**Kick-off: electric adjustable single bed**

Our dealers keep asking for a motorised slatted bed for people who read, rest or recover in bed at home. We want one model, sold with a standard loose mattress of 900 x 1900 x 200 mm, at 4000 beds a year. The factory cost aim is €260 without the mattress.

**Use**
- The user weighs up to 120 kg. They lie on the bed and sit on its edges, and some will sit on a raised head or foot end.
- The back rises to at least 60°, with the head a little steeper for reading. The thighs rise to at least 30°, with the lower legs within 5° of level.
- The bed holds any position when the button is released. It is adjusted a few times a day in a dry bedroom.
- Firmness under the small of the back can be changed by hand, without tools.

**Safety**
- Mains voltage stays off the bed.
- The motor must never force the bed down onto a hand.
- The user can still get down flat in a power cut.

**Size and fit**
- The base matches the mattress outline. Lying flat, nothing on it stands out more than 10 mm.
- The head end stands against a wall. People walk round the foot, so there are no sharp corners there.
- The mattress top is 480 to 620 mm above the floor, so that people can stand up easily. Apart from leads and plug, everything leaves 90 mm for a vacuum cleaner.
- Dealers swap legs, so the base takes standard legs with an M10 stud 30 mm long.
- The mattress must not creep off the foot end.
- Two people carry the base upstairs. Aim for 40 kg.

**Our works**
We work steel tube and strip. Our largest press is 100 t, and we cannot flatten the ends of box tube.

## Design

## What the bed has to carry

I take the user as 1200 N. Four cases size the steel:
- sitting on a side rail midway between the legs
- sitting on the frame's foot end
- sitting on the foot section just after it lifts
- sitting on the head section just after it lifts

The last two are worst near flat, where the levers are longest. The drive must lift a user lying far up the bed, with 45% of the weight on the backrest instead of the usual 38%.

## Decisions

**1. Five hinged sections inside a fixed frame.** Calf, thigh, seat, back and head are 495, 305, 320, 390 and 305 mm long. Four sections would save a pair of hinges but leave the head in line with the back. A third motor for the head costs too much. Instead, the back is lifted by its head section: the head tilts 6° first, meets a stop, and then both rise together.

**2. A frame of 50 x 20 x 2 tube.** Sitting mid-rail gives 1200 N x 1565 mm / 4 = 470 Nm, or 158 MPa on a section modulus of 2980 mm³. A 40 mm tube would reach 224 MPa and sag about 11 mm instead of 6, so 50 mm wins. One tube bent to a U gives the foot an outside corner radius of 70 mm. A straight rail closes the head end, against the wall.

**3. Legs of 250 mm.** The drive hangs to 123 mm above the floor. With 200 mm legs it would hang at 73 mm and miss the vacuum clearance. The M10 inserts sit in two crossmembers, which also carry the lowered deck on pads.

**4. One twin drive hung on two cross shafts.** Two separate actuators would each need an anchor. At 5.1 kN, one pulling on the middle of a 40 x 30 x 1.5 crossmember bends it to about 500 MPa, so each would need heavier steel. A standard 24 V twin drive hangs on both shafts, 581 mm apart, and each shaft takes the other's torque reaction. That needs no anchor, which serves the cost aim. Its thrust blocks only push, so the deck comes down by weight alone. The self-locking drive is to hold the setting, and a 9 V battery to lower the deck in a power cut.

**5. Back lift.** Two 555 mm arms push the head section through 90 mm links. A user lying far up the bed puts 540 N about 430 mm from the back hinge, which is 232 Nm, and the shaft sees about 285 Nm, 50 Nm of it from deck, arms and mattress. The 77 mm lever starts 24° off plumb, so its effective arm is 70 mm, less 14 mm for friction of 0.27 at the shoe. That needs 5.1 kN, too much for a 4.5 kN drive. The friction and the share of weight are guesses, so the drive is one that pushes 6 kN. The stroke used is 86 of 87 mm.

**6. Leg lift as a four-bar linkage.** A roller under the thigh would be simpler, but the calf section's end would stay on the frame. At 35° the knee is 175 mm up, so the calf would slope 21°. I pin two 215 mm arms to posts under the calf section instead. Frame, thigh, calf and arms then keep the calf within about 2° of level.

**7. S355 where the lift torque runs.** On the raised head, a user 200 mm off the middle puts 75% of 640 Nm, or 480 Nm, into one back arm at the shaft. That would bring a 30 x 20 x 2 tube to its yield: 358 MPa on 1340 mm³. The back arms are therefore 40 x 20 x 2, which makes it 229 MPa on 2100 mm³. S235 yields at 235 MPa and would leave no margin. Arms, shafts and levers are S355; the other welded steelwork is S235.

**8. Stamped hinge halves.** We cannot flatten tube ends. Lapping whole tubes side by side would step each rail 20 mm sideways. Two 6 mm steel knuckles with a nylon washer between them fit within the tube's width, so all the rails stay in line. Each hinge turns on one 8 mm rivet.

**9. Sprung slats in twin holders.** There are 24 beech slats of 38 x 8 mm, cambered to a 4 m radius, in 24 elastic holders that snap into the deck tubes. Six more slats lie beneath those of the seat and lower back. Sliding sleeves couple each pair, and moving them by hand changes the firmness.

**10. A rod hoop at the foot.** It stands about 51 mm above the slat crowns and stops the loose mattress from sliding. It plugs in without tools.

## Making 4000 a year

- **Hoops:** sawn tube, draw bent to a 60 mm centreline radius. The deck hoops are drilled clear of the bends.
- **Rails, crossmembers, braces, arms, shafts, legs:** stock tube, sawn, and drilled or notched where needed.
- **Seat brackets, ledges, leg inserts, shaft ends:** stock angle and round bar, sawn, and drilled or tapped where needed.
- **Retainer lugs, lever shoes:** flat bar, bent.
- **Shaft brackets, knuckles, calf posts, head links, link lugs, neck stops, leg caps:** stamped from strip, with rounded corners. Quantities of 8000 to 64,000 pay for the dies.
- **Drive levers:** laser cut, because blanking 8 mm S355 to this outline exceeds 100 t.
- **Retainer:** rod bent on a wire bender, with an inside radius of one diameter.
- **Slats:** beech veneers, pressed to one curve and varnished.
- **Holders and sliders:** moulded elastomer with draft and thin walls.
- **Finish:** weldments are MIG welded in jigs and powder coated. Threads, pivot holes and shoe faces are masked.
- **Bought:** drive set, handset, power supply, battery, mattress, leg studs, fasteners, bushes, pads, plugs and glides.

## Putting it together

1. Weld and coat the frame, deck sections, shafts and legs.
2. Fit the glides, legs, pads and rail plugs.
3. Hang both shafts between their brackets on plastic bushes.
4. Rivet the five deck sections together on the bench. Lower the deck in and screw down the seat rails.
5. Pin the links and calf posts with shoulder screws, so that they stay free when tight.
6. Fit sliders and under-slats, push the slats into their holders, and snap these into the deck.
7. Lift the drive onto the shafts and slide its covers shut. Add battery, handset and supply, and run both strokes.
8. Take drive and legs off for the stairs, and fit them again in the bedroom. Plug in the retainer and lay the mattress on.

## Check against the brief

| Target | Verdict |
|---|---|
| Back 60°, head steeper | Met by calculation: 70°, head 6° more; 5.1 kN of the drive's 6 kN (decision 5) |
| Thigh 30°, lower legs within 5° of level | Met: 35°, about 2° |
| 120 kg lying or sitting on the edges | Met by calculation: frame 158 MPa, yield 235 MPa |
| Sitting on a raised end | **Missed**: at the head the drive must hold about 10 kN, and it is rated for 6 kN; at the foot the calf hoop reaches its yield |
| Holds position; power cut; daily use | To be tested |
| No forced lowering | Met by the motor: the blocks cannot pull. **Missed** at the frame, where the deck's own weight can catch fingers |
| Mains off the bed | Met: 24 V |
| Firmness by hand | Met: sliders |
| Outline, 10 mm | Base met: 1900 x 900 mm; the hung handset stands out 4.5 mm, screw heads 1.5 mm. Mattress **missed**: 25 mm beyond the head end |
| Round foot corners | Met: 70 mm |
| Mattress top 480 to 620 mm | Met: about 553 mm |
| 90 mm above the floor | Met: 104 mm under the handset |
| M10 legs | Met: inserts tapped M10, 30 mm deep |
| Mattress held at the foot | Retainer 51 mm above the slats as drawn; open until its new lugs are worked out |
| 40 kg | **Missed**: about 44.9 kg estimated, to be weighed |
| €260 | Not costed, which must be done before release; the single twin drive, stock tube and stampings serve it, the stronger drive does not |

**Trade-offs, and what must change**
- Even without friction, sitting on the middle of the head section just off flat asks 660 Nm / 0.070 m = 9.4 kN of a 6 kN drive. The foot end asks about 5 kN. The drive must hold both these loads plus the deck, about 10 kN at the head. Its maker must confirm that, or a stronger drive must be found; either will cost more than one of 4.5 kN.
- On the raised foot end, a user 200 mm off the middle puts 74% of 1200 N x 265 mm, or 236 Nm, into one side of the calf hoop at a holder's hole. That is about 235 MPa, the yield of S235, so a stronger hoop must be worked out.
- Steel hinges and stout shafts cost mass. Drive and legs, 6.3 kg, go upstairs separately, leaving about 39 kg; so near the aim, that must be weighed, and the brief's author asked whether the aim may be counted so.
- A knee on one bare slat can crack it: 600 N over 830 mm gives about 315 MPa, and beech breaks at about 120 MPa. Thicker slats must be worked out, or the brief's author asked whether a warning to lay the mattress first will do.
- The deck comes down under its own weight into a frame with a 5 mm gap and no guard. Rests out of reach must stop it 25 mm above the frame, clear of fingers; that raises the deck by 42 mm and the mattress top to about 595 mm. The linkages must be reworked, and the deck rails, which lose the ledges at the rim, checked for sitting on the edges.
- Flat, a full-length mattress stands about 25 mm beyond the head of the frame. The retainer must move 22 mm out, 3 mm past the frame's foot, which leaves 3 mm, or 8 mm with the piping. Its weight then falls about 15 mm outside the deck tube that it lies on, so its lugs must be reworked to hold it upright, still without tools.

The model that follows does not have these rests or the retainer's new place yet. They, the calf hoop, the slats, the drive's hold at the head and the costing hold up its release.

design.py (build123d, millimetres) builds the pieces and their assembly, and ends with product, the parts list, where each made piece names the folder of its shop programs. Its other words: bodies: what moves as one, the first standing still; joins: how the copies of a body hold; joints: a tree, each at 0 in the pose drawn; stops: copies that meet at the end of a range; loops: pins that close a linkage; cables: drawn only; order: each copy with the way it comes from, and how far; show: about six seconds of the product at work; along: threaded on before the wire is fixed; carries: the load of its use; yearly: how many are made in a year; spec: the ratings, loads, sizes and flows of such a product. Part 1 of 2:

FILE: design.py
"""Electric slatted bed, 90 x 190 cm: five deck sections, two cross shafts, a twin drive and a mattress."""
import cmath
import functools
import math

from build123d import *


# Frame and legs. The foot is at -x; both sides of the steelwork are alike.
LENGTH, WIDTH = 1900, 900
TUBE_W, WALL, CORNER_R = 20, 2, 3
FRAME_H, BEND_R = 50, 60
CROSS_W, CROSS_H, CROSS_WALL, CROSS_XS = 40, 30, 1.5, (-740, 825)
LEG_H, LEG_D, LEG_WALL, LEG_Y = 250, 45, 1.5, 365
PLATE, WASHER, PLAY = 4, 1.6, 0.2
WELD_PLAY, WELD_LAND = 0.3, 3  # on the diameter of what is slid together for welding; room for a fillet
PLUG_H, GLIDE_H = 4, 5
PLUG_L, PLUG_RIBS = 13, (4, 8, 12)
GRIP = 0.08  # plug ribs are sold about 0.7 oversize; they are drawn as fitted
STUD_D, STUD_L, INSERT_D = 10, 30, 16  # standard M10 leg stud
LEDGE, LEDGE_T, LEDGE_L, PAD_L, PAD_W, PAD_H = 20, 4, 45, 30, 16, 3  # angles and pads under the deck
LEDGE_XS = (-305, 520)
SEAT_FLANGE, SEAT_BRACKET_L, SEAT_SCREW_X, SEAT_SCREW_L, SEAT_HOLE = 30, 36, 45, 45, 7  # angles and M6 screws that hold the seat
FRAME_IN = WIDTH / 2 - TUBE_W

# Deck. Each section's x runs from its hinge, away from the seat.
DECK_H, DECK_Y, DECK_Z, THIGH_X = 30, 415, 298, -122
SPAN = {"calf": 495, "thigh": 305, "seat": 320, "back": 390, "head": 305}
HOLDERS = {"calf": (85, 230, 375), "thigh": (75, 230), "seat": (100, 220), "back": (70, 195, 320), "head": (90, 210)}
BRACE_W, BRACE_H, BRACE_WALL, BRACE_XS = 20, 10, 1.5, {"thigh": 150, "back": 320}
DECK_IN = DECK_Y - TUBE_W / 2

EYE_R, EYE_T, EYE_GAP, SHOULDER, RIVET_D = 18, 6, 1, 21, 8
TONGUE_H, TONGUE_L = 22, 33

# Slats and holders
SLAT_W, SLAT_T, SLAT_EDGE, SLAT_R, SLAT_PITCH, SLAT_L = 38, 8, 2, 4000, 57, 844
UNDER_L, SLIDER_L, SLIDER_Y, SLIDER_GRIP = 738, 24, 200, 1  # lumbar zone: the under-slat ends at the holders' mouths
POCKET_L, CUSHION_W, CUSHION_H, CUSHION_L, SKIN, LIP, DRAFT = 52, 34, 12, 18, 2.5, 4, 0.5
PEG_D, PEG_HOLE, PEG_NECK, PEG_L, PEG_SLIT, BARB = 8, 8.5, 2.6, 9, 2, 0.6  # hole and neck allow for coat and burr
SLAT_Z = DECK_H / 2 + CUSHION_H + SKIN + SLAT_T / 2 - math.sqrt(SLAT_R**2 - (SLAT_L / 2) ** 2)  # centre of the camber
CROWN = SLAT_Z + SLAT_R + SLAT_T / 2

# Foot retainer, from the outside of the calf hoop
ROD_D, ROD_R, ROD_HOLE = 6, 9, 6.6
RETAINER_W, RETAINER_H, RETAINER_OUT, RETAINER_PIN = 380, 108, 6, -44 - 18j
STRAP_W, STRAP_T, STRAP_R, STRAP_BEND = 16, 3, 8, -48 - 3j

# Lifting gear. A point in the side view is x + z j.
SHAFT_Z, LEG_SHAFT_X, SHAFT_SPACING, SHAFT_D, SHAFT_WALL = 231, -373, 581, 33.7, 2.6  # twin-drive standard: 34 mm seats, 581 apart
BRACKET_R, BUSH_D, BUSH_L, FLANGE = 13, 12, 7, 1
SHAFT_END_D, SHAFT_END_L = 32, 16  # butt welded to the tube
END_PLAY, SIDE_PLAY = 1.5, 1  # at each face of a shaft's bush, and between the two halves of a pivot, for welded widths
SCREWS = {8: (6, 1, 11, 13, 5.5, 4), 10: (8, 1.25, 13, 16, 7, 5)}  # ISO 7379, by shoulder: thread, pitch, its length, head, its height, key
SHAFT_SCREW, LINK_SCREW, ARM_SCREW = (10, 10), (8, 12), (8, 30)  # shoulder and its length
PIVOT_HOLE, LINK_R, LINK_L = 8.2, 14, 90
ARM_H, ARM_ROOT, ARM_TIP = {"leg": DECK_H, "back": 40}, {"leg": 10, "back": 4}, 22  # the tube's depth; it starts so far from the shaft's axis, and ends so far beyond the pivot
BACK_ARM, HEAD_PIN = 555, 148 - 47j
POST_TOP, POST_R, POST_LAP, CALF_PIN = 128 + 20j, 28, 8, 160 - 88j
LUG_X, LUG_H, STOP_X, STOP_TOP, STOP_H, JAW, JAW_GAP = 30, 24, 125, 17, 40, 13, 1
TOOL_HOLE = 20  # in the neck stop, on the hinge's axis: the 16 mm roll set reaches the rivet's tail through it
LEVER_T, LEVER_R, LEVER_ELBOW, ELBOW_R, LEVER_START = 8, 77, 30 - 59j, 14, 24  # the back's lever starts so many degrees off plumb
NOSE_R, SHOE_W, SHOE_ARC = 20, 28, 120
BRACKET_Y = FRAME_IN + TUBE_W / 2
SCREW_SEAT = BRACKET_Y + PLATE / 2 + FLANGE + END_PLAY - SHAFT_SCREW[1]
SHAFT_END, LUG_Y, PIVOT_GAP = SCREW_SEAT - SHAFT_END_L, DECK_IN - PLATE / 2, WASHER + SIDE_PLAY
LINK_Y = LUG_Y + PLATE + PIVOT_GAP
ARM_Y = {name: y - PLATE / 2 - PIVOT_GAP - TUBE_W / 2 for name, y in (("back", LINK_Y), ("leg", LUG_Y))}

# Twin drive, off the middle toward the far side
DRIVE_Y, DRIVE_W, DRIVE_END, DRIVE_TOP, DRIVE_LOW = 80, 56, 88, 26, -108
BLOCK_L, BLOCK_W, BLOCK_H, BLOCK_Z = 40, 36, 36, -66
WAIST, BEAD_ROOM = -10, LEVER_T + 10
BATTERY, BAY, POLES = (45, 26, 17), (70, 36, 20), 12.7  # 6LR61 block
HANDSET_X, HANDSET_DROP, HANDSET_L, SUPPLY_AT = 40, 66, 130, (450, 620, 0)

# Mattress. Its foot lies at the retainer; as the deck folds, its head end slides out over the head hoop.
MATTRESS_W, MATTRESS_H, MATTRESS_ENDS, SETTLE, END_DROP = 900, 200, (495, 410), 5, 18
CORNER, TOP_EDGE, LOW_EDGE, BEND_L, PIPING_H, PIPING_D = 60, 50, 18, 110, 90, 8
QUILT = (90, 210, 320, 390, 450, 500, 550, 600, 650, 695, 740, 790, 870, 950, 1050,
         1110, 1160, 1210, 1260, 1320, 1390, 1480, 1570, 1660)  # from the foot
QUILT_W, QUILT_DEEP, WAVE, WAVE_L = 16, 2, 9, 160
ZONES_AT, STRETCH = (500, 790, 1050, 1390), {"calf": 56, "back": 44}

# Angles above the horizontal, as drawn and at the top. The head stops NECK steeper than the back, which then ends 2 degrees under BACK_MAX.
THIGH_UP, BACK_UP, NECK = 4, 19, 6
THIGH_MAX, BACK_MAX = 35, 72

# Ratings in newtons, and each section's share of the user's weight
USER, THRUST, SHARES = 1200, 6000, {"calf": 0.12, "thigh": 0.2, "seat": 0.3, "back": 0.28, "head": 0.1}

MIN_Z, MAX_Z = (Align.CENTER, Align.CENTER, Align.MIN), (Align.CENTER, Align.CENTER, Align.MAX)


def way(angle):
    return cmath.rect(1, math.radians(angle))


def slope(line):
    return math.degrees(cmath.phase(line))


def xz(point):
    return point.real, point.imag


def elbow(a, from_a, b, from_b):
    """The pin that lies from_a from a and from_b from b, below the line between them."""
    d = abs(b - a)
    return a + (b - a) / d * cmath.rect(from_a, -math.acos((from_a**2 + d**2 - from_b**2) / (2 * from_a * d)))


# The leg linkage is worked out with x toward the foot.
THIGH_HINGE, LEG_SHAFT = complex(-THIGH_X, DECK_Z), complex(-LEG_SHAFT_X, SHAFT_Z)
BACK_HINGE, BACK_SHAFT = complex(THIGH_X + SPAN["seat"], DECK_Z), complex(LEG_SHAFT_X + SHAFT_SPACING, SHAFT_Z)
LEG_ARM = abs(THIGH_HINGE + SPAN["thigh"] + CALF_PIN - LEG_SHAFT)


def leg_linkage(thigh):
    """Slopes of the arm and the calf."""
    knee = THIGH_HINGE + SPAN["thigh"] * way(thigh)
    pin = elbow(LEG_SHAFT, LEG_ARM, knee, abs(CALF_PIN))
    return slope(pin - LEG_SHAFT), slope((pin - knee) / CALF_PIN)


def back_linkage(back, neck=NECK):
    """Slopes of the arm and the link."""
    pin = BACK_HINGE + SPAN["back"] * way(back) + HEAD_PIN * way(back + neck)
    tip = elbow(BACK_SHAFT, BACK_ARM, pin, LINK_L)
    return slope(tip - BACK_SHAFT), slope(pin - tip)


def at(point, angle=0, y=0):
    return Pos(point.real, y, point.imag) * Rot(0, -angle, 0)


FOOTWARD = Rot(0, 0, 180)
(LEG_ARM_UP, CALF_UP), (BACK_ARM_UP, LINK_UP) = leg_linkage(THIGH_UP), back_linkage(BACK_UP)
SECTION = {"calf": FOOTWARD * at(THIGH_HINGE + SPAN["thigh"] * way(THIGH_UP), CALF_UP), "thigh": FOOTWARD * at(THIGH_HINGE, THIGH_UP),
           "seat": Pos(THIGH_X, 0, DECK_Z), "back": at(BACK_HINGE, BACK_UP), "head": at(BACK_HINGE + SPAN["back"] * way(BACK_UP), BACK_UP + NECK)}
HINGES = [("calf", "thigh"), ("thigh", "seat"), ("back", "seat"), ("head", "back")]  # the section that starts there, and the one that carries it
SEAT_SCREW_XS = (SEAT_SCREW_X, SPAN["seat"] - SEAT_SCREW_X)


# ---- Tube work
def box_section(w, h, wall=WALL):
    with BuildSketch() as section:
        RectangleRounded(w, h, wall + CORNER_R - WALL)
        offset(amount=-wall, mode=Mode.SUBTRACT)
    return section.sketch


def tube(w, h, start, end, wall=WALL):
    """Along x, w wide and h high."""
    with BuildPart() as piece:
        with BuildSketch(Plane.YZ.offset(start)):
            add(box_section(w, h, wall))
        extrude(amount=end - start)
    return piece.part


def hoop(h, y, start, end):
    """A flat U, open toward -x; end is its outside."""
    with BuildPart() as piece:
        with BuildLine():
            FilletPolyline((start, -y), (end - TUBE_W / 2, -y), (end - TUBE_W / 2, y), (start, y), radius=BEND_R)
        with BuildSketch(Plane((start, -y, 0), x_dir=(0, 1, 0), z_dir=(1, 0, 0))):
            add(box_section(TUBE_W, h))
        sweep()
    return piece.part


def pipe(d, bore, length):
    with BuildPart() as piece:
        Cylinder(d / 2, length, align=MIN_Z)
        Hole(bore / 2)
    return piece.part


def make_frame_hoop():
    return hoop(FRAME_H, BRACKET_Y, PLUG_H - LENGTH / 2, LENGTH / 2)


def make_head_rail():
    return tube(TUBE_W, FRAME_H, -FRAME_IN, FRAME_IN)


def make_crossmember():
    with BuildPart() as piece:
        add(tube(CROSS_W, CROSS_H, -FRAME_IN, FRAME_IN, CROSS_WALL))
        with Locations((-LEG_Y, 0), (LEG_Y, 0)):
            Hole((INSERT_D + WELD_PLAY) / 2)
    return piece.part


def make_leg_insert():
    return pipe(INSERT_D, STUD_D, CROSS_H)


def make_leg():
    return pipe(LEG_D, LEG_D - 2 * LEG_WALL, LEG_H - GLIDE_H)


def make_leg_cap():
    return pipe(LEG_D - 2 * LEG_WALL - WELD_PLAY, STUD_D + 0.5, PLATE)


def make_ledge(flange=LEDGE, length=LEDGE_L):
    with BuildPart() as piece:
        with BuildSketch(Plane.YZ):
            Rectangle(flange, LEDGE_T, align=Align.MIN)
            Rectangle(LEDGE_T, LEDGE, align=Align.MIN)
        extrude(amount=length / 2, both=True)
    return piece.part


def make_seat_bracket():
    with BuildPart() as piece:
        add(make_ledge(SEAT_FLANGE, SEAT_BRACKET_L))
        with Locations((0, FRAME_IN - DECK_Y)):
            Hole(SEAT_HOLE / 2)
    return piece.part


def deck_holes(name):
    """Holes in a section's tube as (x, y, d, depth from the top): slat-holder pegs, and the seat's screws."""
    holes = [(x, PEG_HOLE, DECK_H / 2) for x in HOLDERS[name]] + [(x, SEAT_HOLE, DECK_H) for x in SEAT_SCREW_XS if name == "seat"]
    return [(x, y, d, depth) for x, d, depth in holes for y in ((-DECK_Y, DECK_Y) if name in ("calf", "head") else (0,))]


def deck_tube(name, blank):
    with BuildPart() as piece:
        add(blank)
        for x, y, d, depth in deck_holes(name):
            with Locations((x, y, DECK_H / 2)):
                Hole(d / 2, depth)
    return piece.part


def make_rail(name):
    return deck_tube(name, tube(TUBE_W, DECK_H, SHOULDER, SPAN[name] - SHOULDER))


def make_head_hoop():
    return deck_tube("head", hoop(DECK_H, DECK_Y, SHOULDER, SPAN["head"]))


def make_calf_hoop():
    return deck_tube("calf", hoop(DECK_H, DECK_Y, SHOULDER, SPAN["calf"]))


def make_brace():
    return tube(BRACE_W, BRACE_H, -DECK_IN, DECK_IN, BRACE_WALL)


def make_shaft():
    return pipe(SHAFT_D, SHAFT_D - 2 * SHAFT_WALL, 2 * SHAFT_END)


def make_shaft_end():
    return pipe(SHAFT_END_D, SCREWS[SHAFT_SCREW[0]][0], SHAFT_END_L)  # tapped M8


def make_arm(name, length):
    """Notched to sit on the shaft, and welded all round."""
    with BuildPart() as piece:
        add(tube(ARM_H[name], TUBE_W, ARM_ROOT[name], length + ARM_TIP))
        Hole((SHAFT_D + WELD_PLAY) / 2)
        with Locations((length, 0)):
            Hole(PIVOT_HOLE / 2)
    return piece.part


def retainer_path():
    """Up out of a lug, over the calf hoop, on which it bears, and across to the other lug."""
    (x, z), over = xz(RETAINER_PIN), (DECK_H + ROD_D) / 2
    half = [(x, z), (x, over), (RETAINER_OUT, over), (RETAINER_OUT, RETAINER_H)]
    return [Vector(x, side * RETAINER_W / 2, z) for side in (1, -1) for x, z in half[::side]]


def make_retainer():
    with BuildPart() as piece:
        with BuildLine():
            FilletPolyline(*retainer_path(), radius=ROD_R)
        with BuildSketch(Plane(retainer_path()[0])):
            Circle(ROD_D / 2)
        sweep()
    return piece.part


def make_retainer_lug():
    """A U of flat bar; the holes in its two legs hold the retainer upright."""
    with BuildPart() as piece:
        with BuildSketch(Plane.XZ):
            SlotCenterPoint((0, STRAP_BEND.imag), xz(STRAP_BEND), 2 * STRAP_R + STRAP_T)
            offset(amount=-STRAP_T, mode=Mode.SUBTRACT)
            split(bisect_by=Plane.ZY.offset(TUBE_W))
        extrude(amount=STRAP_W / 2, both=True)
        with Locations((RETAINER_PIN.real, 0)):
            Hole(ROD_HOLE / 2)
    return piece.part


# ---- Plates
def plate(outline, holes, d=PIVOT_HOLE, thickness=PLATE):
    with BuildPart() as piece:
        extrude(outline, amount=thickness / 2, both=True)
        with Locations([xz(hole) for hole in holes]):
            Hole(d / 2)
    return piece.part


def tapered(a, ra, b, rb):
    """Two circles and the web between their tangents."""
    left, right = ((b - a) / abs(b - a) * cmath.rect(1, s * math.acos((ra - rb) / abs(b - a))) for s in (1, -1))
    with BuildSketch() as outline:
        with BuildLine():
            Line(xz(a + ra * left), xz(b + rb * left))
            ThreePointArc(xz(b + rb * left), xz(b + rb * way(slope(b - a))), xz(b + rb * right))
            Line(xz(b + rb * right), xz(a + ra * right))
            ThreePointArc(xz(a + ra * right), xz(a - ra * way(slope(b - a))), xz(a + ra * left))
        make_face()
    return outline.sketch


def make_shaft_bracket():
    top = LEG_H - SHAFT_Z
    half = (top + 2 * BRACKET_R) * math.tan(math.radians(30))
    with BuildSketch() as outline:
        Polygon((0, -2 * BRACKET_R), (half, top), (-half, top), align=None)
        fillet(outline.vertices().sort_by(Axis.Y)[0], BRACKET_R)
        fillet(outline.vertices().group_by(Axis.Y)[-1], PLATE / 2)
    return plate(outline.sketch, [0j], BUSH_D)


def make_head_link():
    return plate(tapered(0j, LINK_R, LINK_L + 0j, LINK_R), [0j, LINK_L + 0j])


def make_knuckle():
    """Half a hinge. Its shoulders butt on the tube's mouth and its tongue laps one side wall; one bead runs over both shoulders and down that wall."""
    with BuildSketch() as outline:
        Circle(EYE_R)
        Rectangle(SHOULDER, 2 * EYE_R, align=(Align.MIN, Align.CENTER))
        Rectangle(TONGUE_L, TONGUE_H, align=(Align.MIN, Align.CENTER))
        fillet([v for v in outline.vertices() if v.X > EYE_R], WALL)
    return plate(outline.sketch, [0j], thickness=EYE_T)


def make_calf_post():
    """It laps the inside of the calf hoop, clear of the frame."""
    with BuildSketch() as outline:
        add(tapered(POST_TOP, POST_R, CALF_PIN, LINK_R))
        split(bisect_by=Plane.XZ.offset(-POST_LAP))
        fillet(outline.vertices().group_by(Axis.Y)[-1], PLATE / 2)
    return plate(outline.sketch, [CALF_PIN])


def make_link_lug():
    (x, z), top = xz(HEAD_PIN), LUG_H / 2
    with BuildSketch() as outline:
        Polygon((LUG_X, top), (LUG_X, -top), (x - LINK_R, -top), (x - LINK_R, z), (x + LINK_R, z), (x + LINK_R, top), align=None)
        fillet([v for v in outline.vertices() if v.Y > z], PLATE)
        with Locations((x, z)):
            Circle(LINK_R)
    return plate(outline.sketch, [HEAD_PIN])


def make_neck_stop():
    """A fork round the pads on the back's brace: the upper jaw lands when the head has tilted by NECK, the lower when it is straight"""
    reach, pad, low = SPAN["back"] - BRACE_XS["back"], BRACE_H + PAD_H - DECK_H / 2, -DECK_H / 2 - PAD_H - JAW_GAP
    tip, heel = (complex(d - reach, pad) * way(-NECK) for d in (-BRACE_W / 2, BRACE_W / 2 + PLATE))
    with BuildSketch() as outline:
        Polygon((STOP_X, LUG_H / 2), (LUG_X, STOP_TOP), (tip.real, STOP_TOP), xz(tip), xz(heel), (heel.real, low), (tip.real, low), (tip.real, low - JAW),
                (heel.real + JAW, low - JAW), (LUG_X, STOP_TOP - STOP_H), (STOP_X, -LUG_H / 2), align=None)
        fillet(outline.vertices(), PLATE / 2)
    return plate(outline.sketch, [0j], TOOL_HOLE)


def make_drive_lever():
    """Cranked, so that only its shoe meets the thrust block"""
    with BuildSketch() as outline:
        add(tapered(0j, SHAFT_D / 2 + LEVER_T + 1, LEVER_ELBOW, ELBOW_R))
        add(tapered(LEVER_ELBOW, ELBOW_R, -LEVER_R * 1j, NOSE_R - PLATE))
        fillet(outline.vertices().sort_by_distance((LEVER_ELBOW.real - ELBOW_R, LEVER_ELBOW.imag + PLATE))[0], LEVER_T)
    return plate(outline.sketch, [0j], SHAFT_D + WELD_PLAY, LEVER_T)


def make_lever_shoe():
    """Bright flat bar, bent round the lever's nose: bare and greased, it spreads the thrust over the block"""
    with BuildPart() as piece:
        with BuildSketch(Plane.XZ), Locations((NOSE_R - PLATE / 2, 0)):
            Rectangle(PLATE, SHOE_W)
        revolve(axis=Axis.Z, revolution_arc=SHOE_ARC)
    return piece.part


# ---- Slats and mouldings
def slat_angle(length):
    return 2 * math.degrees(math.asin(length / 2 / SLAT_R))


def make_slat(length=SLAT_L, radius=SLAT_R):
    """Along y, with the middle of its crown at the origin."""
    one_end = Pos(0, 0, -radius) * Rot(-slat_angle(length) / 2, 0, 0) * Pos(0, 0, radius)
    with BuildPart() as piece:
        with BuildSketch(Plane(one_end * Plane.XZ.location)):
            RectangleRounded(SLAT_W, SLAT_T, SLAT_EDGE)
        revolve(axis=Axis((0, 0, -radius), (1, 0, 0)), revolution_arc=slat_angle(length))
    return piece.part


def make_under_slat():
    return make_slat(UNDER_L, SLAT_R - SLAT_T)


def pocket(wall):
    """Room for a slat's end, or with a wall its outside; the roof follows the camber."""
    end, floor = DECK_Y - SLAT_L / 2 - 0.4, CUSHION_H + SKIN
    rise, draft = POCKET_L * SLAT_L / 2 / SLAT_R, POCKET_L * math.tan(math.radians(DRAFT))
    with BuildPart() as room:
        for y, low, high, width in ((end - wall, floor - wall, floor + SLAT_T + wall, SLAT_W),
                                    (end + POCKET_L, floor - wall + (draft if wall else -draft), floor + SLAT_T + wall + rise, SLAT_W + 2 * draft)):
            with BuildSketch(Plane.XZ.offset(-y)), Locations((0, (low + high) / 2)):
                RectangleRounded(width + 2 * wall, high - low, SLAT_EDGE)
        loft()
    return room.part

def make_slat_holder():
    """Two pockets with lipped caps, open toward +y, on hollow cushions; the split peg, under a web, snaps under the tube's wall."""
    high = CUSHION_H + SKIN / 2
    with BuildPart() as piece:
        with BuildSketch(Plane.XZ), Locations((0, high / 2)):
            SlotOverall(SLAT_PITCH + CUSHION_W, high)
        extrude(amount=CUSHION_L / 2, both=True, taper=DRAFT)
        with BuildSketch(Plane.XZ), Locations((0, high / 2)):
            with GridLocations(SLAT_PITCH, 0, 2, 1):
                SlotOverall(CUSHION_W - 2 * SKIN, high - 2 * SKIN)
            with GridLocations((SLAT_PITCH - CUSHION_W + SKIN) / 2, 0, 2, 1):
                RectangleRounded((SLAT_PITCH - CUSHION_W - SKIN) / 2, high - 2 * SKIN, SLAT_EDGE)
        extrude(amount=CUSHION_L / 2, both=True, taper=-DRAFT, mode=Mode.SUBTRACT)
        with BuildSketch(Plane.XZ):
            r, barb = PEG_D / 2, PEG_HOLE / 2 + BARB
            Polygon((0, 1), (0, -PEG_L), (r - 1, -PEG_L), (barb, -PEG_NECK - 1), (barb, -PEG_NECK), (r, -PEG_NECK), (r, 1), align=None)
        revolve(axis=Axis.Z)
        Box(PEG_SLIT, 2 * PEG_D, PEG_L, align=MAX_Z, mode=Mode.SUBTRACT)
        with GridLocations(SLAT_PITCH, 0, 2, 1):
            add(pocket(SKIN))
        with BuildSketch(Plane.XY.offset(CUSHION_H + SKIN + SLAT_T)), Locations((0, DECK_Y - SLAT_L / 2 - SKIN)), GridLocations(SLAT_PITCH, 0, 2, 1):
            SlotOverall(SLAT_W, 2 * LIP)
        extrude(amount=SKIN)
        with GridLocations(SLAT_PITCH, 0, 2, 1):
            add(pocket(0), mode=Mode.SUBTRACT)
    return piece.part


def make_slider():
    """An elastic sleeve, a little tight on slat and under-slat"""
    with BuildPart() as piece:
        with BuildSketch():
            RectangleRounded(SLAT_W + 2 * SKIN, 2 * SLAT_T + 2 * SKIN, SLAT_EDGE + SKIN)
            RectangleRounded(SLAT_W - SLIDER_GRIP, 2 * SLAT_T - SLIDER_GRIP, SLAT_EDGE, mode=Mode.SUBTRACT)
        extrude(amount=SLIDER_L / 2, both=True, taper=DRAFT)
    return piece.part


# ---- Bought parts
def turned(*points):
    with BuildPart() as piece:
        with BuildSketch(Plane.XZ):
            Polygon(*points, align=None)
        revolve(axis=Axis.Z)
    return piece.part

def make_shoulder_screw(d, length):
    """The shoulder's end is at the origin."""
    m, _, threaded, head, high, key = SCREWS[d]
    r, top = (d - 0.04) / 2, length + high
    with BuildPart() as piece:
        add(turned((0, -threaded), (m / 2, -threaded), (m / 2, 0), (r, 0), (r, length), (head / 2, length), (head / 2, top - 0.5), (head / 2 - 0.5, top), (0, top)))
        with BuildSketch(Plane.XY.offset(top)):
            RegularPolygon(key / 2, 6, major_radius=False)
        extrude(amount=-0.6 * high, mode=Mode.SUBTRACT)
    return piece.part


def make_lock_nut():
    with BuildPart() as piece:
        with BuildSketch():
            RegularPolygon(5, 6, major_radius=False)
        extrude(amount=5.2)
        Cylinder(4.5, 7, align=MIN_Z)
        Hole(3)
    return piece.part


def make_seat_screw():
    with BuildPart() as piece:
        add(turned((0, -SEAT_SCREW_L), (3, -SEAT_SCREW_L), (3, 0), (5.25, 0), (5.25, 0.5), (4.75, 1.3), (3.6, 2.5), (2.3, 3.3), (0, 3.3)))
        with BuildSketch(Plane.XY.offset(3.3)):
            RegularPolygon(2, 6, major_radius=False)
        extrude(amount=-2, mode=Mode.SUBTRACT)
    return piece.part


def make_rivet():
    r, grip = RIVET_D / 2, 2 * (EYE_T + EYE_GAP + PLAY)
    return turned((0, 2.2), (3.5, 1.8), (7, 0.6), (7, 0), (r, 0), (r, -grip), (6, -grip), (5.4, -grip - 1.6), (2.8, -grip - 1.6), (2.8, 0.5 - grip), (0, 1.5 - grip))


def make_bush():
    r, bore = (BUSH_D + GRIP) / 2, SHAFT_SCREW[0] / 2 + 0.02
    return turned((bore, FLANGE - BUSH_L), (r, FLANGE - BUSH_L), (r, 0), (9, 0), (9, FLANGE), (bore, FLANGE))


def make_stud():
    return turned((0, -STUD_L), (STUD_D / 2, -STUD_L), (STUD_D / 2, 0), (11, 0), (11, 4), (0, 4))


def make_pad():
    with BuildPart() as piece:
        Box(PAD_L, PAD_W, PAD_H, align=MIN_Z)
    return piece.part


def make_glide():
    r = LEG_D / 2
    core, rib = r - LEG_WALL - 1.5, r - LEG_WALL + GRIP / 2
    ribs = [point for z in PLUG_RIBS for point in ((core, -z), (rib, -z), (rib, -z - 1), (core, -z - 1))]
    return turned((0, 0), (0, GLIDE_H), (r - 2, GLIDE_H), (r, GLIDE_H - 2), (r, 0), (core, 0), *ribs, (core - 2, -PLUG_L), (core - 2, 0))


def make_plug(h):
    with BuildPart() as piece:
        with BuildSketch():
            RectangleRounded(TUBE_W, h, CORNER_R)
        extrude(amount=PLUG_H)
        fillet(piece.edges().group_by(Axis.Z)[-1], 1)
        with BuildSketch():
            add(box_section(TUBE_W - 3 * WALL, h - 3 * WALL))
        extrude(amount=-PLUG_L)
        with BuildSketch(*[Plane.XY.offset(-z) for z in PLUG_RIBS]):
            add(box_section(TUBE_W - 2 * WALL + GRIP, h - 2 * WALL + GRIP))
        extrude(amount=-1)
    return piece.part


def cover_section():
    """A dovetail that slides in over the shaft."""
    half = [(25, SHAFT_D / 2 + PLAY), (20, DRIVE_TOP), (10, DRIVE_TOP + 7)]
    return Polygon(*half, *[(-y, z) for y, z in half[::-1]], align=None)


def make_drive_housing():
    """Hangs on both shafts, with a slot for each lever and a channel for each thrust block"""
    half, end = SHAFT_SPACING / 2, SHAFT_SPACING / 2 + DRIVE_END
    with BuildPart() as piece:
        with BuildSketch(Plane.XZ) as side:
            Polygon((0, DRIVE_LOW), (end, DRIVE_LOW), (end, DRIVE_TOP), (half - 110, DRIVE_TOP), (half - 190, WAIST), (0, WAIST), align=None)
            fillet(side.vertices().group_by(Axis.Y)[0].sort_by(Axis.X)[-1], 20)
            with Locations((half, DRIVE_TOP)):
                SlotCenterToCenter(2 * DRIVE_TOP, SHAFT_D + 2 * PLAY, rotation=90, mode=Mode.SUBTRACT)
        extrude(amount=DRIVE_W / 2, both=True)
        with Locations(Plane.XZ), Locations((half - 160, -55)):  # motor pot
            Cylinder(31, 130, align=MAX_Z)
        with Locations((half + 7, 0, -LEVER_R - NOSE_R - 2)):
            Box(144, SHOE_W + 2, 140, align=MIN_Z, mode=Mode.SUBTRACT)
        with Locations((0, 0, WAIST)):
            Box(*BAY, align=MAX_Z, mode=Mode.SUBTRACT)
        with BuildSketch(Plane.YZ), Locations((0, WAIST - BAY[2])):  # the battery's clips
            y, z = BATTERY[1] / 2, BATTERY[2]
            for s in (-1, 1):
                Polygon(*[(s * (y + out), up) for out, up in ((0, 0), (1.5, 0), (1.5, z + 2), (0.5, z + 2), (-BARB, z), (0, z - 1))][::s], align=None)
        extrude(amount=6)
        with Locations((half - 15, 0, BLOCK_Z)):
            Box(180, BLOCK_W + 2 * PLAY, BLOCK_H + 2 * PLAY, mode=Mode.SUBTRACT)
        with BuildSketch(Plane.YZ.offset(half - DRIVE_END)):
            cover_section()
        extrude(amount=2 * DRIVE_END, mode=Mode.SUBTRACT)
        mirror(about=Plane.YZ)
    return piece.part


def make_drive_cover():
    with BuildPart() as piece:
        with BuildSketch(Plane.YZ):
            cover_section()
            Rectangle(BEAD_ROOM, 2 * (DRIVE_TOP + 2), mode=Mode.SUBTRACT)
        extrude(amount=DRIVE_END, both=True)
    return piece.part


def make_thrust_block():
    with BuildPart() as piece:
        Box(BLOCK_L, BLOCK_W, BLOCK_H, align=(Align.MAX, Align.CENTER, Align.CENTER))
    return piece.part


def make_battery():
    """It lowers the deck in a power cut"""
    with BuildPart() as piece:
        Box(*BATTERY, align=MIN_Z)
        fillet(piece.edges().filter_by(Axis.X), 2)
        with BuildSketch(Plane.YZ.offset(BATTERY[0] / 2)), Locations((0, BATTERY[2] / 2)), GridLocations(POLES, 0, 2, 1):
            Circle(3)
        extrude(amount=3)
    return piece.part


def make_handset():
    """Six buttons; it hangs under the frame by a hook over the rail"""
    with BuildPart() as piece:
        with BuildSketch(Plane.XZ.offset(TUBE_W / 2)), Locations((0, -HANDSET_DROP)):
            RectangleRounded(50, HANDSET_L, 14, align=(Align.CENTER, Align.MAX))
        extrude(amount=-TUBE_W - 3)
        with BuildSketch(piece.faces().sort_by(Axis.Y)[-1]), GridLocations(22, 30, 2, 3):
            Circle(7)
        extrude(amount=1.5)
        with BuildSketch(Plane.YZ):
            out = TUBE_W / 2 + 0.5
            Polygon((-out - 2.5, 3), (-out - 2.5, -10), (-out, -10), (-out, 0), (out, 0), (out, -HANDSET_DROP), (out + 2.5, -HANDSET_DROP), (out + 2.5, 3), align=None)
        extrude(amount=10, both=True)
    return piece.part


def make_power_supply():
    with BuildPart() as piece:
        Box(100, 56, 40, align=MIN_Z)
        fillet(piece.edges().filter_by(Axis.Z), 8)
        with Locations((20, 0, 40)):
            Cylinder(18, 17, align=MIN_Z)
            with GridLocations(19, 0, 2, 1):
                Cylinder(2, 36, align=MIN_Z)
    return piece.part


# ---- Mattress: one bought piece of quilted foam, drawn as five zones that follow the deck
def mattress_line(height, drop=0):
    """The line from foot to head that runs at this height in the mattress, and so much lower at its ends."""
    point = lambda name, x: complex(*tuple((SECTION[name] * Pos(x, 0, 0)).position)[::2])
    deck = [point("calf", MATTRESS_ENDS[0]), *(point(name, 0) for name, _ in HINGES), point("head", MATTRESS_ENDS[1])]
    ups = [way(slope(b - a) + 90) for a, b in zip(deck, deck[1:])]
    line = [p + (CROWN - SETTLE + height - d) * 2 * (a + b) / abs(a + b) ** 2 for p, a, b, d in zip(deck, ups[:1] + ups, ups + ups[-1:], (drop, 0, 0, 0, 0, drop))]
    radii = [BEND_L / abs(math.tan(cmath.phase((c - b) / (b - a)) / 2)) for a, b, c in zip(line, line[1:], line[2:])]
    return FilletPolyline(*[(p.real, 0, p.imag) for p in line], radius=radii)


def wave(x):
    return [(x + WAVE * way(360 * y / WAVE_L).imag, y) for y in range(-3 * WAVE_L, 3 * WAVE_L + 1, WAVE_L // 4)]


def stitch():
    """The dent that a line of quilting makes: wavy over the top, straight down the sides."""
    with BuildPart() as dent:
        for z, half in ((QUILT_DEEP, QUILT_W), (-QUILT_DEEP, 1)):
            with BuildSketch(Plane.XY.offset(z)):
                with BuildLine():
                    left, right = Spline(wave(-half)), Spline(wave(half))
                    for end in (0, 1):
                        Line(left @ end, right @ end)
                make_face()
        loft(ruled=True)
        with BuildSketch(Plane.XY.offset(-TOP_EDGE / 2)), PolarLocations(MATTRESS_W / 2, 2, 90):
            Polygon((-QUILT_DEEP, 0), (QUILT_DEEP, -QUILT_W), (QUILT_DEEP, QUILT_W), align=None)
        extrude(amount=-MATTRESS_H)
    return dent.part


@functools.cache
def mattress():
    low, top = mattress_line(0), mattress_line(MATTRESS_H, END_DROP)
    frames = {d: Plane(top @ (d / top.length), x_dir=top % (d / top.length), y_dir=(0, 1, 0)).location for d in QUILT}
    dent, seam = stitch(), Pos(0, 0, 20) * Face.extrude(Spline(wave(0)).edge(), (0, 0, -MATTRESS_H - 50))
    with BuildPart() as piece:
        with BuildSketch(Plane.XZ):
            with BuildLine():
                sides = [Plane.XZ.to_local_coords(line) for line in (low, top)]
                add(sides)
                for end in (0, 1):
                    Line(sides[0] @ end, sides[1] @ end)
            make_face()
        extrude(amount=MATTRESS_W / 2, both=True)
        fillet([e for e in piece.edges() if abs(e.tangent_at().Z) > 0.8], CORNER)
        for line, radius in ((top, TOP_EDGE), (low, LOW_EDGE)):
            fillet(piece.edges().sort_by_distance(line @ 0)[0], radius)
        add([frame * dent for frame in frames.values()], mode=Mode.SUBTRACT)
    parts = [piece.part]
    for d in ZONES_AT:
        parts[-1:] = split(parts[-1], frames[d] * seam, Keep.BOTH).solids().sort_by(Axis.X)
    return parts


def make_mattress(name):
    """A zone. The foam that stretches over a hinge is a tongue that draws out of the next zone."""
    zone = mattress()[list(SPAN).index(name)]
    with BuildPart() as piece:
        add(zone)
        for section, carrier in HINGES:
            if section in STRETCH and name in (section, carrier):
                with BuildSketch(Plane(SECTION[section] * Rot(0, 15, 0) * Plane.YZ.location)), Locations((0, CROWN + MATTRESS_H / 2 + SETTLE)):
                    RectangleRounded(MATTRESS_W - 12, MATTRESS_H - 34, TOP_EDGE)
                revolve(axis=Axis((0, 0, 0), (0, -1, 0)).located(SECTION[section]), revolution_arc=STRETCH[section], mode=Mode.ADD if name == section else Mode.SUBTRACT)
    return piece.part


# ---- Places: for each piece, the body and the location of every copy
PLACES = {}
UPRIGHT, FLIPPED, ALONG_Y, END_ON = Rot(90, 0, 0), Rot(180, 0, 0), Rot(0, 0, 90), Rot(0, 90, 90)
OUTWARD, INWARD = (UPRIGHT, Rot(-90, 0, 0)), (Rot(-90, 0, 0), UPRIGHT)


def put(piece, body, *locations):
    """Notes copies of a piece and gives their names."""
    copies = PLACES.setdefault(piece, [])
    copies += [(body, location) for location in locations]
    return [f"{piece}-{n + 1}" for n in range(len(copies) - len(locations), len(copies))]


def both(frame, y, turn=Location(), far_turn=None):
    """A place on each side of the bed, the near one first."""
    return sorted([frame * Pos(0, -y, 0) * turn, frame * Pos(0, y, 0) * (far_turn or turn)], key=lambda place: place.position.Y)


def named(piece, body=None):
    return [f"{piece}-{n + 1}" for n, (on, _) in enumerate(PLACES[piece]) if body in (None, on)]


JOINS, ORDER = [], []
UP, DOWN = [0, 0, 1], [0, 0, -1]


def join(kind, copies, others):
    """Joins copies to others, one to one; the shorter list is used over again."""
    JOINS.extend([copies[n % len(copies)], others[n % len(others)], kind] for n in range(max(len(copies), len(others))))


def step(copies, side=None, travel=60):
    return {"put": copies, "from": list(side), "travel": travel} if side else {"put": copies}


def sideways(pair, out=1, travel=60):
    """Two steps: a near and a far copy, each from its own side of the bed, or with out = -1 from the middle."""
    return [step([copy], [0, s * out, 0], travel) for copy, s in zip(pair, (-1, 1))]


def group(name, *steps):
    ORDER.append({"group": name, "steps": list(steps)})
    return ["@" + name]


def axis(frame, x, z):
    return tuple(round(v, 6) + 0 for v in (frame * Pos(x, 0, z)).position - frame.position)


# Frame, MIG welded in a jig that pins the brackets by their holes; the leg inserts' welds are dressed flush
frame_z = LEG_H + FRAME_H / 2
frame = put("Frame hoop", "seat", FOOTWARD * Pos(0, 0, frame_z))
head_rail = put("Head rail", "seat", Pos((LENGTH - TUBE_W) / 2 - PLUG_H - WELD_LAND, 0, frame_z) * ALONG_Y)
crossmembers = put("Crossmember", "seat", *[Pos(x, 0, LEG_H + CROSS_H / 2) * ALONG_Y for x in CROSS_XS])
legs_at = [Pos(x, y, LEG_H) for y in (-LEG_Y, LEG_Y) for x in CROSS_XS]
inserts = put("Leg insert", "seat", *legs_at)
ledge_at = lambda x, drop: both(Pos(x, 0, DECK_Z - DECK_H / 2 - drop), FRAME_IN, Rot(0, 180, 0), FLIPPED)
seat_brackets = put("Seat bracket", "seat", *[place for x in SEAT_SCREW_XS for place in ledge_at(THIGH_X + x, 0)])
ledges = put("Ledge", "seat", *[place for x in LEDGE_XS for place in ledge_at(x, PAD_H)])
SHAFT = {"leg": FOOTWARD * at(LEG_SHAFT), "back": at(BACK_SHAFT)}
brackets = put("Shaft bracket", "seat", *[place for shaft in SHAFT.values() for place in both(shaft, BRACKET_Y, UPRIGHT)])
join("weld", head_rail + crossmembers + seat_brackets + ledges + brackets, frame)
join("weld", inserts, crossmembers)
welded_frame = group("frame", step(frame), step(crossmembers + head_rail, UP), step(inserts, DOWN), step(seat_brackets + ledges, UP), step(brackets, DOWN))

# Deck sections, MIG welded in jigs that pin the knuckles by their eyes; those of thigh and back lie inside the others
tubes = {name: put(f"{name.title()} rail", name, *both(SECTION[name], DECK_Y)) for name in ("thigh", "seat", "back")}
tubes |= {name: put(f"{name.title()} hoop", name, SECTION[name]) for name in ("calf", "head")}
knuckles, ends = {}, {name: [] for name in SPAN}
for name, carrier in HINGES:
    carrier_end = SECTION[carrier] * (Location() if name == "thigh" else at(SPAN[carrier] + 0j, 180))
    for section, end in ((name, SECTION[name]), (carrier, carrier_end)):
        y = DECK_Y + (EYE_GAP + EYE_T / 2) * (-1 if section in ("thigh", "back") else 1)
        knuckles[name, section] = pair = put("Knuckle", section, *both(end, y, UPRIGHT))
        join("weld", pair, tubes[section])
        ends[section].append((pair, axis(end, -1, 0)))
fittings = {name: [step(pair, out, 20) for pair, out in ends[name]] for name in SPAN}
posts = put("Calf post", "calf", *both(SECTION["calf"], LUG_Y, UPRIGHT))
lugs = put("Link lug", "head", *both(SECTION["head"], LUG_Y, UPRIGHT))
neck_stops = put("Neck stop", "head", *both(SECTION["head"], LUG_Y - PLATE, UPRIGHT))
retainer_at = SECTION["calf"] * Pos(SPAN["calf"], 0, 0)
retainer_lugs = put("Retainer lug", "calf", *both(retainer_at, RETAINER_W / 2))
join("weld", posts + retainer_lugs, tubes["calf"])
join("weld", lugs, tubes["head"])
join("weld", neck_stops, lugs)
welded = {"calf": group("calf", step(tubes["calf"]), *fittings["calf"], step(posts + retainer_lugs, DOWN)),
          "head": group("head", step(tubes["head"]), *fittings["head"], *sideways(lugs, -1), *sideways(neck_stops, -1)),
          "seat": [group(f"seat rail {n + 1}", step([rail]), *[step([pair[n]], out, 20) for pair, out in ends["seat"]])[0] for n, rail in enumerate(tubes["seat"])]}
BRACE_AT = {name: SECTION[name] * Pos(x, 0, (BRACE_H - DECK_H) / 2) * ALONG_Y for name, x in BRACE_XS.items()}
for name, place in BRACE_AT.items():
    brace = put("Brace", name, place)
    join("weld", brace, tubes[name])
    welded[name] = group(name, step(brace), *sideways(tubes[name]), *fittings[name])

# Cross shafts, MIG welded; the back's lever starts near plumb, where its load is greatest, and the legs' swings evenly about it
ARM_UP = {"leg": LEG_ARM_UP, "back": BACK_ARM_UP}
SWING = {"leg": (leg_linkage(0)[0], leg_linkage(THIGH_MAX)[0]), "back": (back_linkage(0, 0)[0], back_linkage(BACK_MAX, 0)[0])}
PLUMB = {"leg": sum(SWING["leg"]) / 2, "back": SWING["back"][0] + LEVER_START}  # the arm's slope at which the lever hangs straight down
nose_x = lambda name, arm: LEVER_R * way(arm - PLUMB[name]).imag
NOSE = {name: Pos(0, DRIVE_Y, 0) * centre * at(0j, ARM_UP[name] - PLUMB[name]) * Pos(0, 0, -LEVER_R) for name, centre in SHAFT.items()}
for name, centre in SHAFT.items():
    body = name + " shaft"
    shaft = put("Cross shaft", body, centre * UPRIGHT * Pos(0, 0, -SHAFT_END))
    shaft_ends = put("Shaft end", body, *both(centre, SCREW_SEAT, *INWARD))
    lever = put("Drive lever", body, NOSE[name] * Pos(0, 0, LEVER_R) * UPRIGHT)
    shoe = put("Lever shoe", body, NOSE[name] * at(0j, slope(LEVER_ELBOW + LEVER_R * 1j) + 90) * UPRIGHT)
    arms = put(f"{name.title()} arm", body, *both(centre * at(0j, ARM_UP[name]), ARM_Y[name], UPRIGHT))
    join("weld", shaft_ends + lever + arms, shaft)
    join("weld", shoe, lever)
    welded[body] = group(body, step(shaft), step(lever, [0, 1, 0], 460), step(shoe, [0, 1, 0]), step(arms, axis(centre * at(0j, ARM_UP[name]), 1, 0)), *sideways(shaft_ends))

# Legs: the stud is projection welded, the cap MIG welded and dressed flush; the stud is capped for coating, and the glide pressed in after it
legs = []
for n, top in enumerate(legs_at):
    leg, cap = put("Leg", "seat", top * Pos(0, 0, GLIDE_H - LEG_H)), put("Leg cap", "seat", top * Pos(0, 0, -PLATE))
    stud, glide = put("Leg stud", "seat", top * Pos(0, 0, -PLATE) * FLIPPED), put("Glide", "seat", top * Pos(0, 0, GLIDE_H - LEG_H) * FLIPPED)
    join("weld", leg + stud, cap)
    join("press", glide, leg)
    legs += group(f"leg {n + 1}", step(cap), step(stud, DOWN), step(leg, DOWN), step(glide, DOWN))

pads = put("Rest pad", "seat", *[place for x in CROSS_XS + LEDGE_XS for place in both(Pos(x, 0, DECK_Z - DECK_H / 2 - PAD_H), FRAME_IN - LEDGE + PAD_W / 2)])
rail_plugs = put("Rail plug", "seat", *both(Pos(LENGTH / 2 - PLUG_H, 0, frame_z), BRACKET_Y, END_ON))
bushes = put("Shaft bush", "seat", *[place for shaft in SHAFT.values() for place in both(shaft, BRACKET_Y + PLATE / 2, *OUTWARD)])
join("glue", pads, [crossmembers[0]] * 2 + [crossmembers[1]] * 2 + ledges)
join("press", rail_plugs, frame)
join("press", bushes, brackets)
ORDER += [step(welded_frame), step(legs, DOWN), step(pads, UP), step(rail_plugs, [1, 0, 0])]

ARM_PIN = {"leg": SHAFT["leg"] * at(0j, LEG_ARM_UP) * Pos(LEG_ARM, 0, 0), "back": SHAFT["back"] * at(0j, BACK_ARM_UP) * Pos(BACK_ARM, 0, 0)}
for (name, centre), pair in zip(SHAFT.items(), (bushes[:2], bushes[2:])):
    body, tip = name + " shaft", ARM_PIN[name] * Pos(ARM_TIP, 0, 0)
    plugs = put(f"{name.title()} arm plug", body, *both(tip, ARM_Y[name], END_ON))
    join("press", plugs, named(f"{name.title()} arm"))
    ORDER += [step(welded[body], DOWN, 250), step(plugs, axis(tip, 1, 0), 20), *sideways(pair), *sideways(put("Shaft screw", body, *both(centre, SCREW_SEAT, *OUTWARD)))]

# The deck is riveted together on the bench, with a nylon washer in each hinge, and then screwed to the frame by its seat rails
deck, buffers = [step(welded["back"])], []
for turn, side in ((Location(), 1), (FLIPPED, -1)):
    pair = put("Rest pad", "back", *[BRACE_AT["back"] * turn * Pos(s * (DECK_IN - WELD_LAND - PAD_L / 2), 0, BRACE_H / 2) for s in (-1, 1)])
    join("glue", pair, named("Brace", "back"))
    deck.append(step(pair, axis(SECTION["back"], 0, side)))
    buffers += pair
for name, outer, added, out in (("head", "head", "head", 1), ("back", "seat", "seat", -1), ("thigh", "seat", "thigh", 1), ("calf", "calf", "calf", 1)):
    washers = put("Nylon washer", outer, *both(SECTION[name], DECK_Y - WASHER / 2, *OUTWARD))
    rivets = put("Hinge rivet", outer, *both(SECTION[name], DECK_Y + EYE_GAP + EYE_T, *OUTWARD))
    join("stake", rivets, knuckles[name, outer])
    deck += [step(welded[added], axis(SECTION[name], out, 0), 110), step(washers, UP, 40), *sideways(rivets)]
ORDER.append(step(group("deck", *deck), UP, 200))
screws_at = [place for x in SEAT_SCREW_XS for place in both(SECTION["seat"] * Pos(x, 0, DECK_H / 2), DECK_Y)]
ORDER += [step(put("Seat screw", "seat", *screws_at), UP),
          *[step(put(piece, "seat", *[place * FLIPPED * Pos(0, 0, DECK_H + LEDGE_T + z) for place in screws_at]), DOWN, 30) for piece, z in (("Washer", 0), ("Lock nut", WASHER))]]

# Links and pivots, greased: the lock nut is tightened on the screw's shoulder, which is over 2 mm longer than all that turns on it
HEAD_PIVOT = SECTION["head"] * at(HEAD_PIN)
links = [put("Head link", body, place)[0] for body, place in zip(("near link", "far link"), both(ARM_PIN["back"] * at(0j, LINK_UP - BACK_ARM_UP), LINK_Y, UPRIGHT))]
ORDER += sideways(links, 1, 15)
for body, pivot, y, inner, screw in (("head", HEAD_PIVOT, LUG_Y, PLATE, "Link screw"), *[(name + " shaft", ARM_PIN[name], y, TUBE_W, "Arm screw") for name, y in ARM_Y.items()]):
    seat = y - inner / 2
    ORDER.append(step(put("Nylon washer", body, *both(pivot, seat + inner, *OUTWARD)), axis(pivot, 1, -1), 40))
    if screw == "Arm screw":
        ORDER += sideways(put("Nylon washer", body, *both(pivot, seat + ARM_SCREW[1] - WASHER, *OUTWARD)))
    ORDER += [*sideways(put(screw, body, *both(pivot, seat, *OUTWARD))),
              *sideways(put("Washer", body, *both(pivot, seat, *INWARD)), -1),
              *sideways(put("Lock nut", body, *both(pivot, seat - WASHER, *INWARD)), -1)]

# Slats: each pair goes into two holders, which snap into the deck
slats = {name: [] for name in SPAN}

for name, x in [(name, x) for name in SPAN for x in HOLDERS[name]]:
    crowns = [SECTION[name] * Pos(x + side * SLAT_PITCH / 2, 0, CROWN - SLAT_T / 2) for side in (-1, 1)]
    pair = put("Slat", name, *crowns)
    holders = put("Slat holder", name, *both(SECTION[name] * Pos(x, 0, DECK_H / 2), DECK_Y, Location(), FOOTWARD))
    join("snap", holders, tubes[name])
    steps = [step(pair)]
    if name == "seat" or (name, x) == ("back", HOLDERS["back"][0]):
        for slat, crown in zip(pair, crowns):
            under = put("Under-slat", name, crown * Pos(0, 0, -SLAT_T))
            camber = crown * Pos(0, 0, -SLAT_R)
            sliders = put("Slider", name, *[camber * Rot(s * slat_angle(2 * SLIDER_Y) / 2, 0, 0) * Pos(0, 0, SLAT_R - SLAT_T / 2) * UPRIGHT for s in (1, -1)])
            join("clamp", sliders, [slat])
            join("clamp", sliders, under)
            steps += [step(under, axis(crown, 0, -1)), {"put": sliders, "along": slat}]
    ORDER.append(step(group(f"{name} slats {x}", *steps, *sideways(holders)), axis(SECTION[name], 0, 1)))
    slats[name] += pair

# Twin drive, battery, handset, supply, retainer and mattress
DRIVE_X = LEG_SHAFT_X + SHAFT_SPACING / 2
SEAT = {name: Pos(0, DRIVE_Y, 0) * centre for name, centre in SHAFT.items()}
housing = put("Drive housing", "seat", Pos(DRIVE_X, DRIVE_Y, SHAFT_Z))
blocks = [put("Thrust block", name + " block", centre * Pos(nose_x(name, ARM_UP[name]) - NOSE_R, 0, BLOCK_Z))[0] for name, centre in SEAT.items()]
covers = put("Drive cover", "seat", *SEAT.values())
BAY_FLOOR = Vector(DRIVE_X, DRIVE_Y, SHAFT_Z + WAIST - BAY[2])
battery = put("Battery", "seat", Pos(BAY_FLOOR))
handset, supply = put("Handset", "seat", Pos(HANDSET_X, BRACKET_Y, LEG_H + FRAME_H)), put("Power supply", "seat", Pos(SUPPLY_AT))
retainer = put("Retainer", "calf", retainer_at)
join("rests", retainer, tubes["calf"])  # it is plugged into its two lugs, and lies on the hoop
join("snap", battery, housing)
join("rests", handset, frame)
zones = [put(f"Mattress {name}", name, Location())[0] for name in SPAN]
for zone, name in zip(zones, SPAN):
    join("rests", [zone], slats[name][2:3])
ORDER += [step(housing + blocks, DOWN, 130), step(covers[:1], [-1, 0, 0], 180), step(covers[1:], [1, 0, 0], 180),
          {"put": battery, "path": [[0, 0, 25], [0, -60, 0]]}, {"put": handset, "path": [[0, 0, 12], [0, 60, 0]]}, step(supply, UP),
          step(retainer, axis(retainer_at, 0, 1)), step(zones, UP, 300)]


def copies(piece, shape):
    return [location * shape for _, location in PLACES[piece]]


if __name__ == "__main__":
    assembly = Compound(children=[
        *copies("Frame hoop", make_frame_hoop()),  # Frame hoop
        *copies("Head rail", make_head_rail()),  # Head rail
        *copies("Crossmember", make_crossmember()),  # Crossmember
        *copies("Leg insert", make_leg_insert()),  # Leg insert
        *copies("Ledge", make_ledge()),  # Ledge
        *copies("Seat bracket", make_seat_bracket()),  # Seat bracket
        *copies("Shaft bracket", make_shaft_bracket()),  # Shaft bracket
        *copies("Leg", make_leg()),  # Leg
        *copies("Leg cap", make_leg_cap()),  # Leg cap
        *copies("Leg stud", make_stud()),  # Leg stud
        *copies("Glide", make_glide()),  # Glide
        *copies("Rest pad", make_pad()),  # Rest pad
        *copies("Rail plug", make_plug(FRAME_H)),  # Rail plug
        *copies("Calf hoop", make_calf_hoop()),  # Calf hoop
        *copies("Thigh rail", make_rail("thigh")),  # Thigh rail
        *copies("Seat rail", make_rail("seat")),  # Seat rail
        *copies("Back rail", make_rail("back")),  # Back rail
        *copies("Head hoop", make_head_hoop()),  # Head hoop
        *copies("Brace", make_brace()),  # Brace
        *copies("Calf post", make_calf_post()),  # Calf post
        *copies("Link lug", make_link_lug()),  # Link lug
        *copies("Neck stop", make_neck_stop()),  # Neck stop
        *copies("Knuckle", make_knuckle()),  # Knuckle
        *copies("Hinge rivet", make_rivet()),  # Hinge rivet
        *copies("Seat screw", make_seat_screw()),  # Seat screw
        *copies("Cross shaft", make_shaft()),  # Cross shaft
        *copies("Shaft end", make_shaft_end()),  # Shaft end
        *copies("Drive lever", make_drive_lever()),  # Drive lever
        *copies("Lever shoe", make_lever_shoe()),  # Lever shoe
        *copies("Leg arm", make_arm("leg", LEG_ARM)),  # Leg arm
        *copies("Back arm", make_arm("back", BACK_ARM)),  # Back arm
        *copies("Leg arm plug", make_plug(ARM_H["leg"])),  # Leg arm plug
        *copies("Back arm plug", make_plug(ARM_H["back"])),  # Back arm plug
        *copies("Shaft bush", make_bush()),  # Shaft bush
        *copies("Shaft screw", make_shoulder_screw(*SHAFT_SCREW)),  # Shaft screw
        *copies("Head link", make_head_link()),  # Head link
        *copies("Link screw", make_shoulder_screw(*LINK_SCREW)),  # Link screw
        *copies("Arm screw", make_shoulder_screw(*ARM_SCREW)),  # Arm screw
        *copies("Nylon washer", pipe(16, 8.4, WASHER)),  # Nylon washer
        *copies("Washer", pipe(12, 6.4, WASHER)),  # Washer
        *copies("Lock nut", make_lock_nut()),  # Lock nut
        *copies("Slat holder", make_slat_holder()),  # Slat holder
        *copies("Slat", make_slat()),  # Slat
        *copies("Under-slat", make_under_slat()),  # Under-slat
        *copies("Slider", make_slider()),  # Slider
        *copies("Retainer", make_retainer()),  # Retainer
        *copies("Retainer lug", make_retainer_lug()),  # Retainer lug
        *copies("Drive housing", make_drive_housing()),  # Drive housing
        *copies("Thrust block", make_thrust_block()),  # Thrust block
        *copies("Drive cover", make_drive_cover()),  # Drive cover
        *copies("Battery", make_battery()),  # Battery
        *copies("Handset", make_handset()),  # Handset
        *copies("Power supply", make_power_supply()),  # Power supply
        *copies("Mattress calf", make_mattress("calf")),  # Mattress calf
        *copies("Mattress thigh", make_mattress("thigh")),  # Mattress thigh
        *copies("Mattress seat", make_mattress("seat")),  # Mattress seat
        *copies("Mattress back", make_mattress("back")),  # Mattress back
        *copies("Mattress head", make_mattress("head")),  # Mattress head
    ])

PAINT, BLACK = "#45454b paint", "#26262a plastic"
DRIVE = "twin drive for slatted beds 24 V DC, 2 x 6000 N, shafts 34 at 581, strokes 87 and 69, self-locking, with limit switches and relays"
MATTRESS = "quilted foam mattress 90 x 190"
ALONG, ACROSS = [1, 0, 0], [0, 1, 0]
# The back's stroke first tilts the head up to its stop (2 mm), then lifts both; its range is listed from flat, with the neck straight
NECK_STRAIGHT, NECK_SHUT = {"neck": -NECK}, {"neck": 0}


def made(material, finish, *names):
    return {name: {"folder": name.lower().replace(" ", "_").replace("-", "_"), "material": material, "finish": finish} for name in names}


def bought(name, material, finish, grams, **more):
    return {"bought": name, "material": material, "finish": finish, "grams": grams, **more}


def thread(d, pitch, start, end, male=True):
    return [{"male": male, "d": d, "pitch": pitch, "from": [0, 0, start], "to": [0, 0, end]}]


def screw(d, length):
    m, pitch, threaded = SCREWS[d][:3]
    return bought(f"shoulder screw {d} x {length}, M{m}, ISO 7379, 12.9, zinc flake ISO 10683", "alloy steel 12.9", "zinc flake steel", round(d * (length + 20) / 20), threads=thread(m, pitch, -2.6, -threaded))


def hinge(name, on, moves, frame, sense, **more):
    return {"name": name, "type": "hinge", "on": on, "moves": moves, "at": tuple(frame.position), "axis": [0, sense, 0], **more}


def drive(name, sense, block, **more):
    """The limit switches lie a few mm further apart; that spare stroke is idle, below flat, and is left out of the range"""
    stroke = [nose_x(name, arm) - nose_x(name, ARM_UP[name]) for arm in SWING[name]]
    return {"name": name + " drive", "type": "slide", "on": "seat", "moves": name + " block", "at": [DRIVE_X, DRIVE_Y, SHAFT_Z + BLOCK_Z], "axis": [sense, 0, 0],
            "range": stroke, "holds_by": [block, housing[0]], **more}


def socket(x):
    return [DRIVE_X + x, DRIVE_Y + DRIVE_W / 2, SHAFT_Z - 90]


def lead(d, *points):
    return {"d": d, "finish": "black rubber", "through": [["seat", *point] for point in points]}
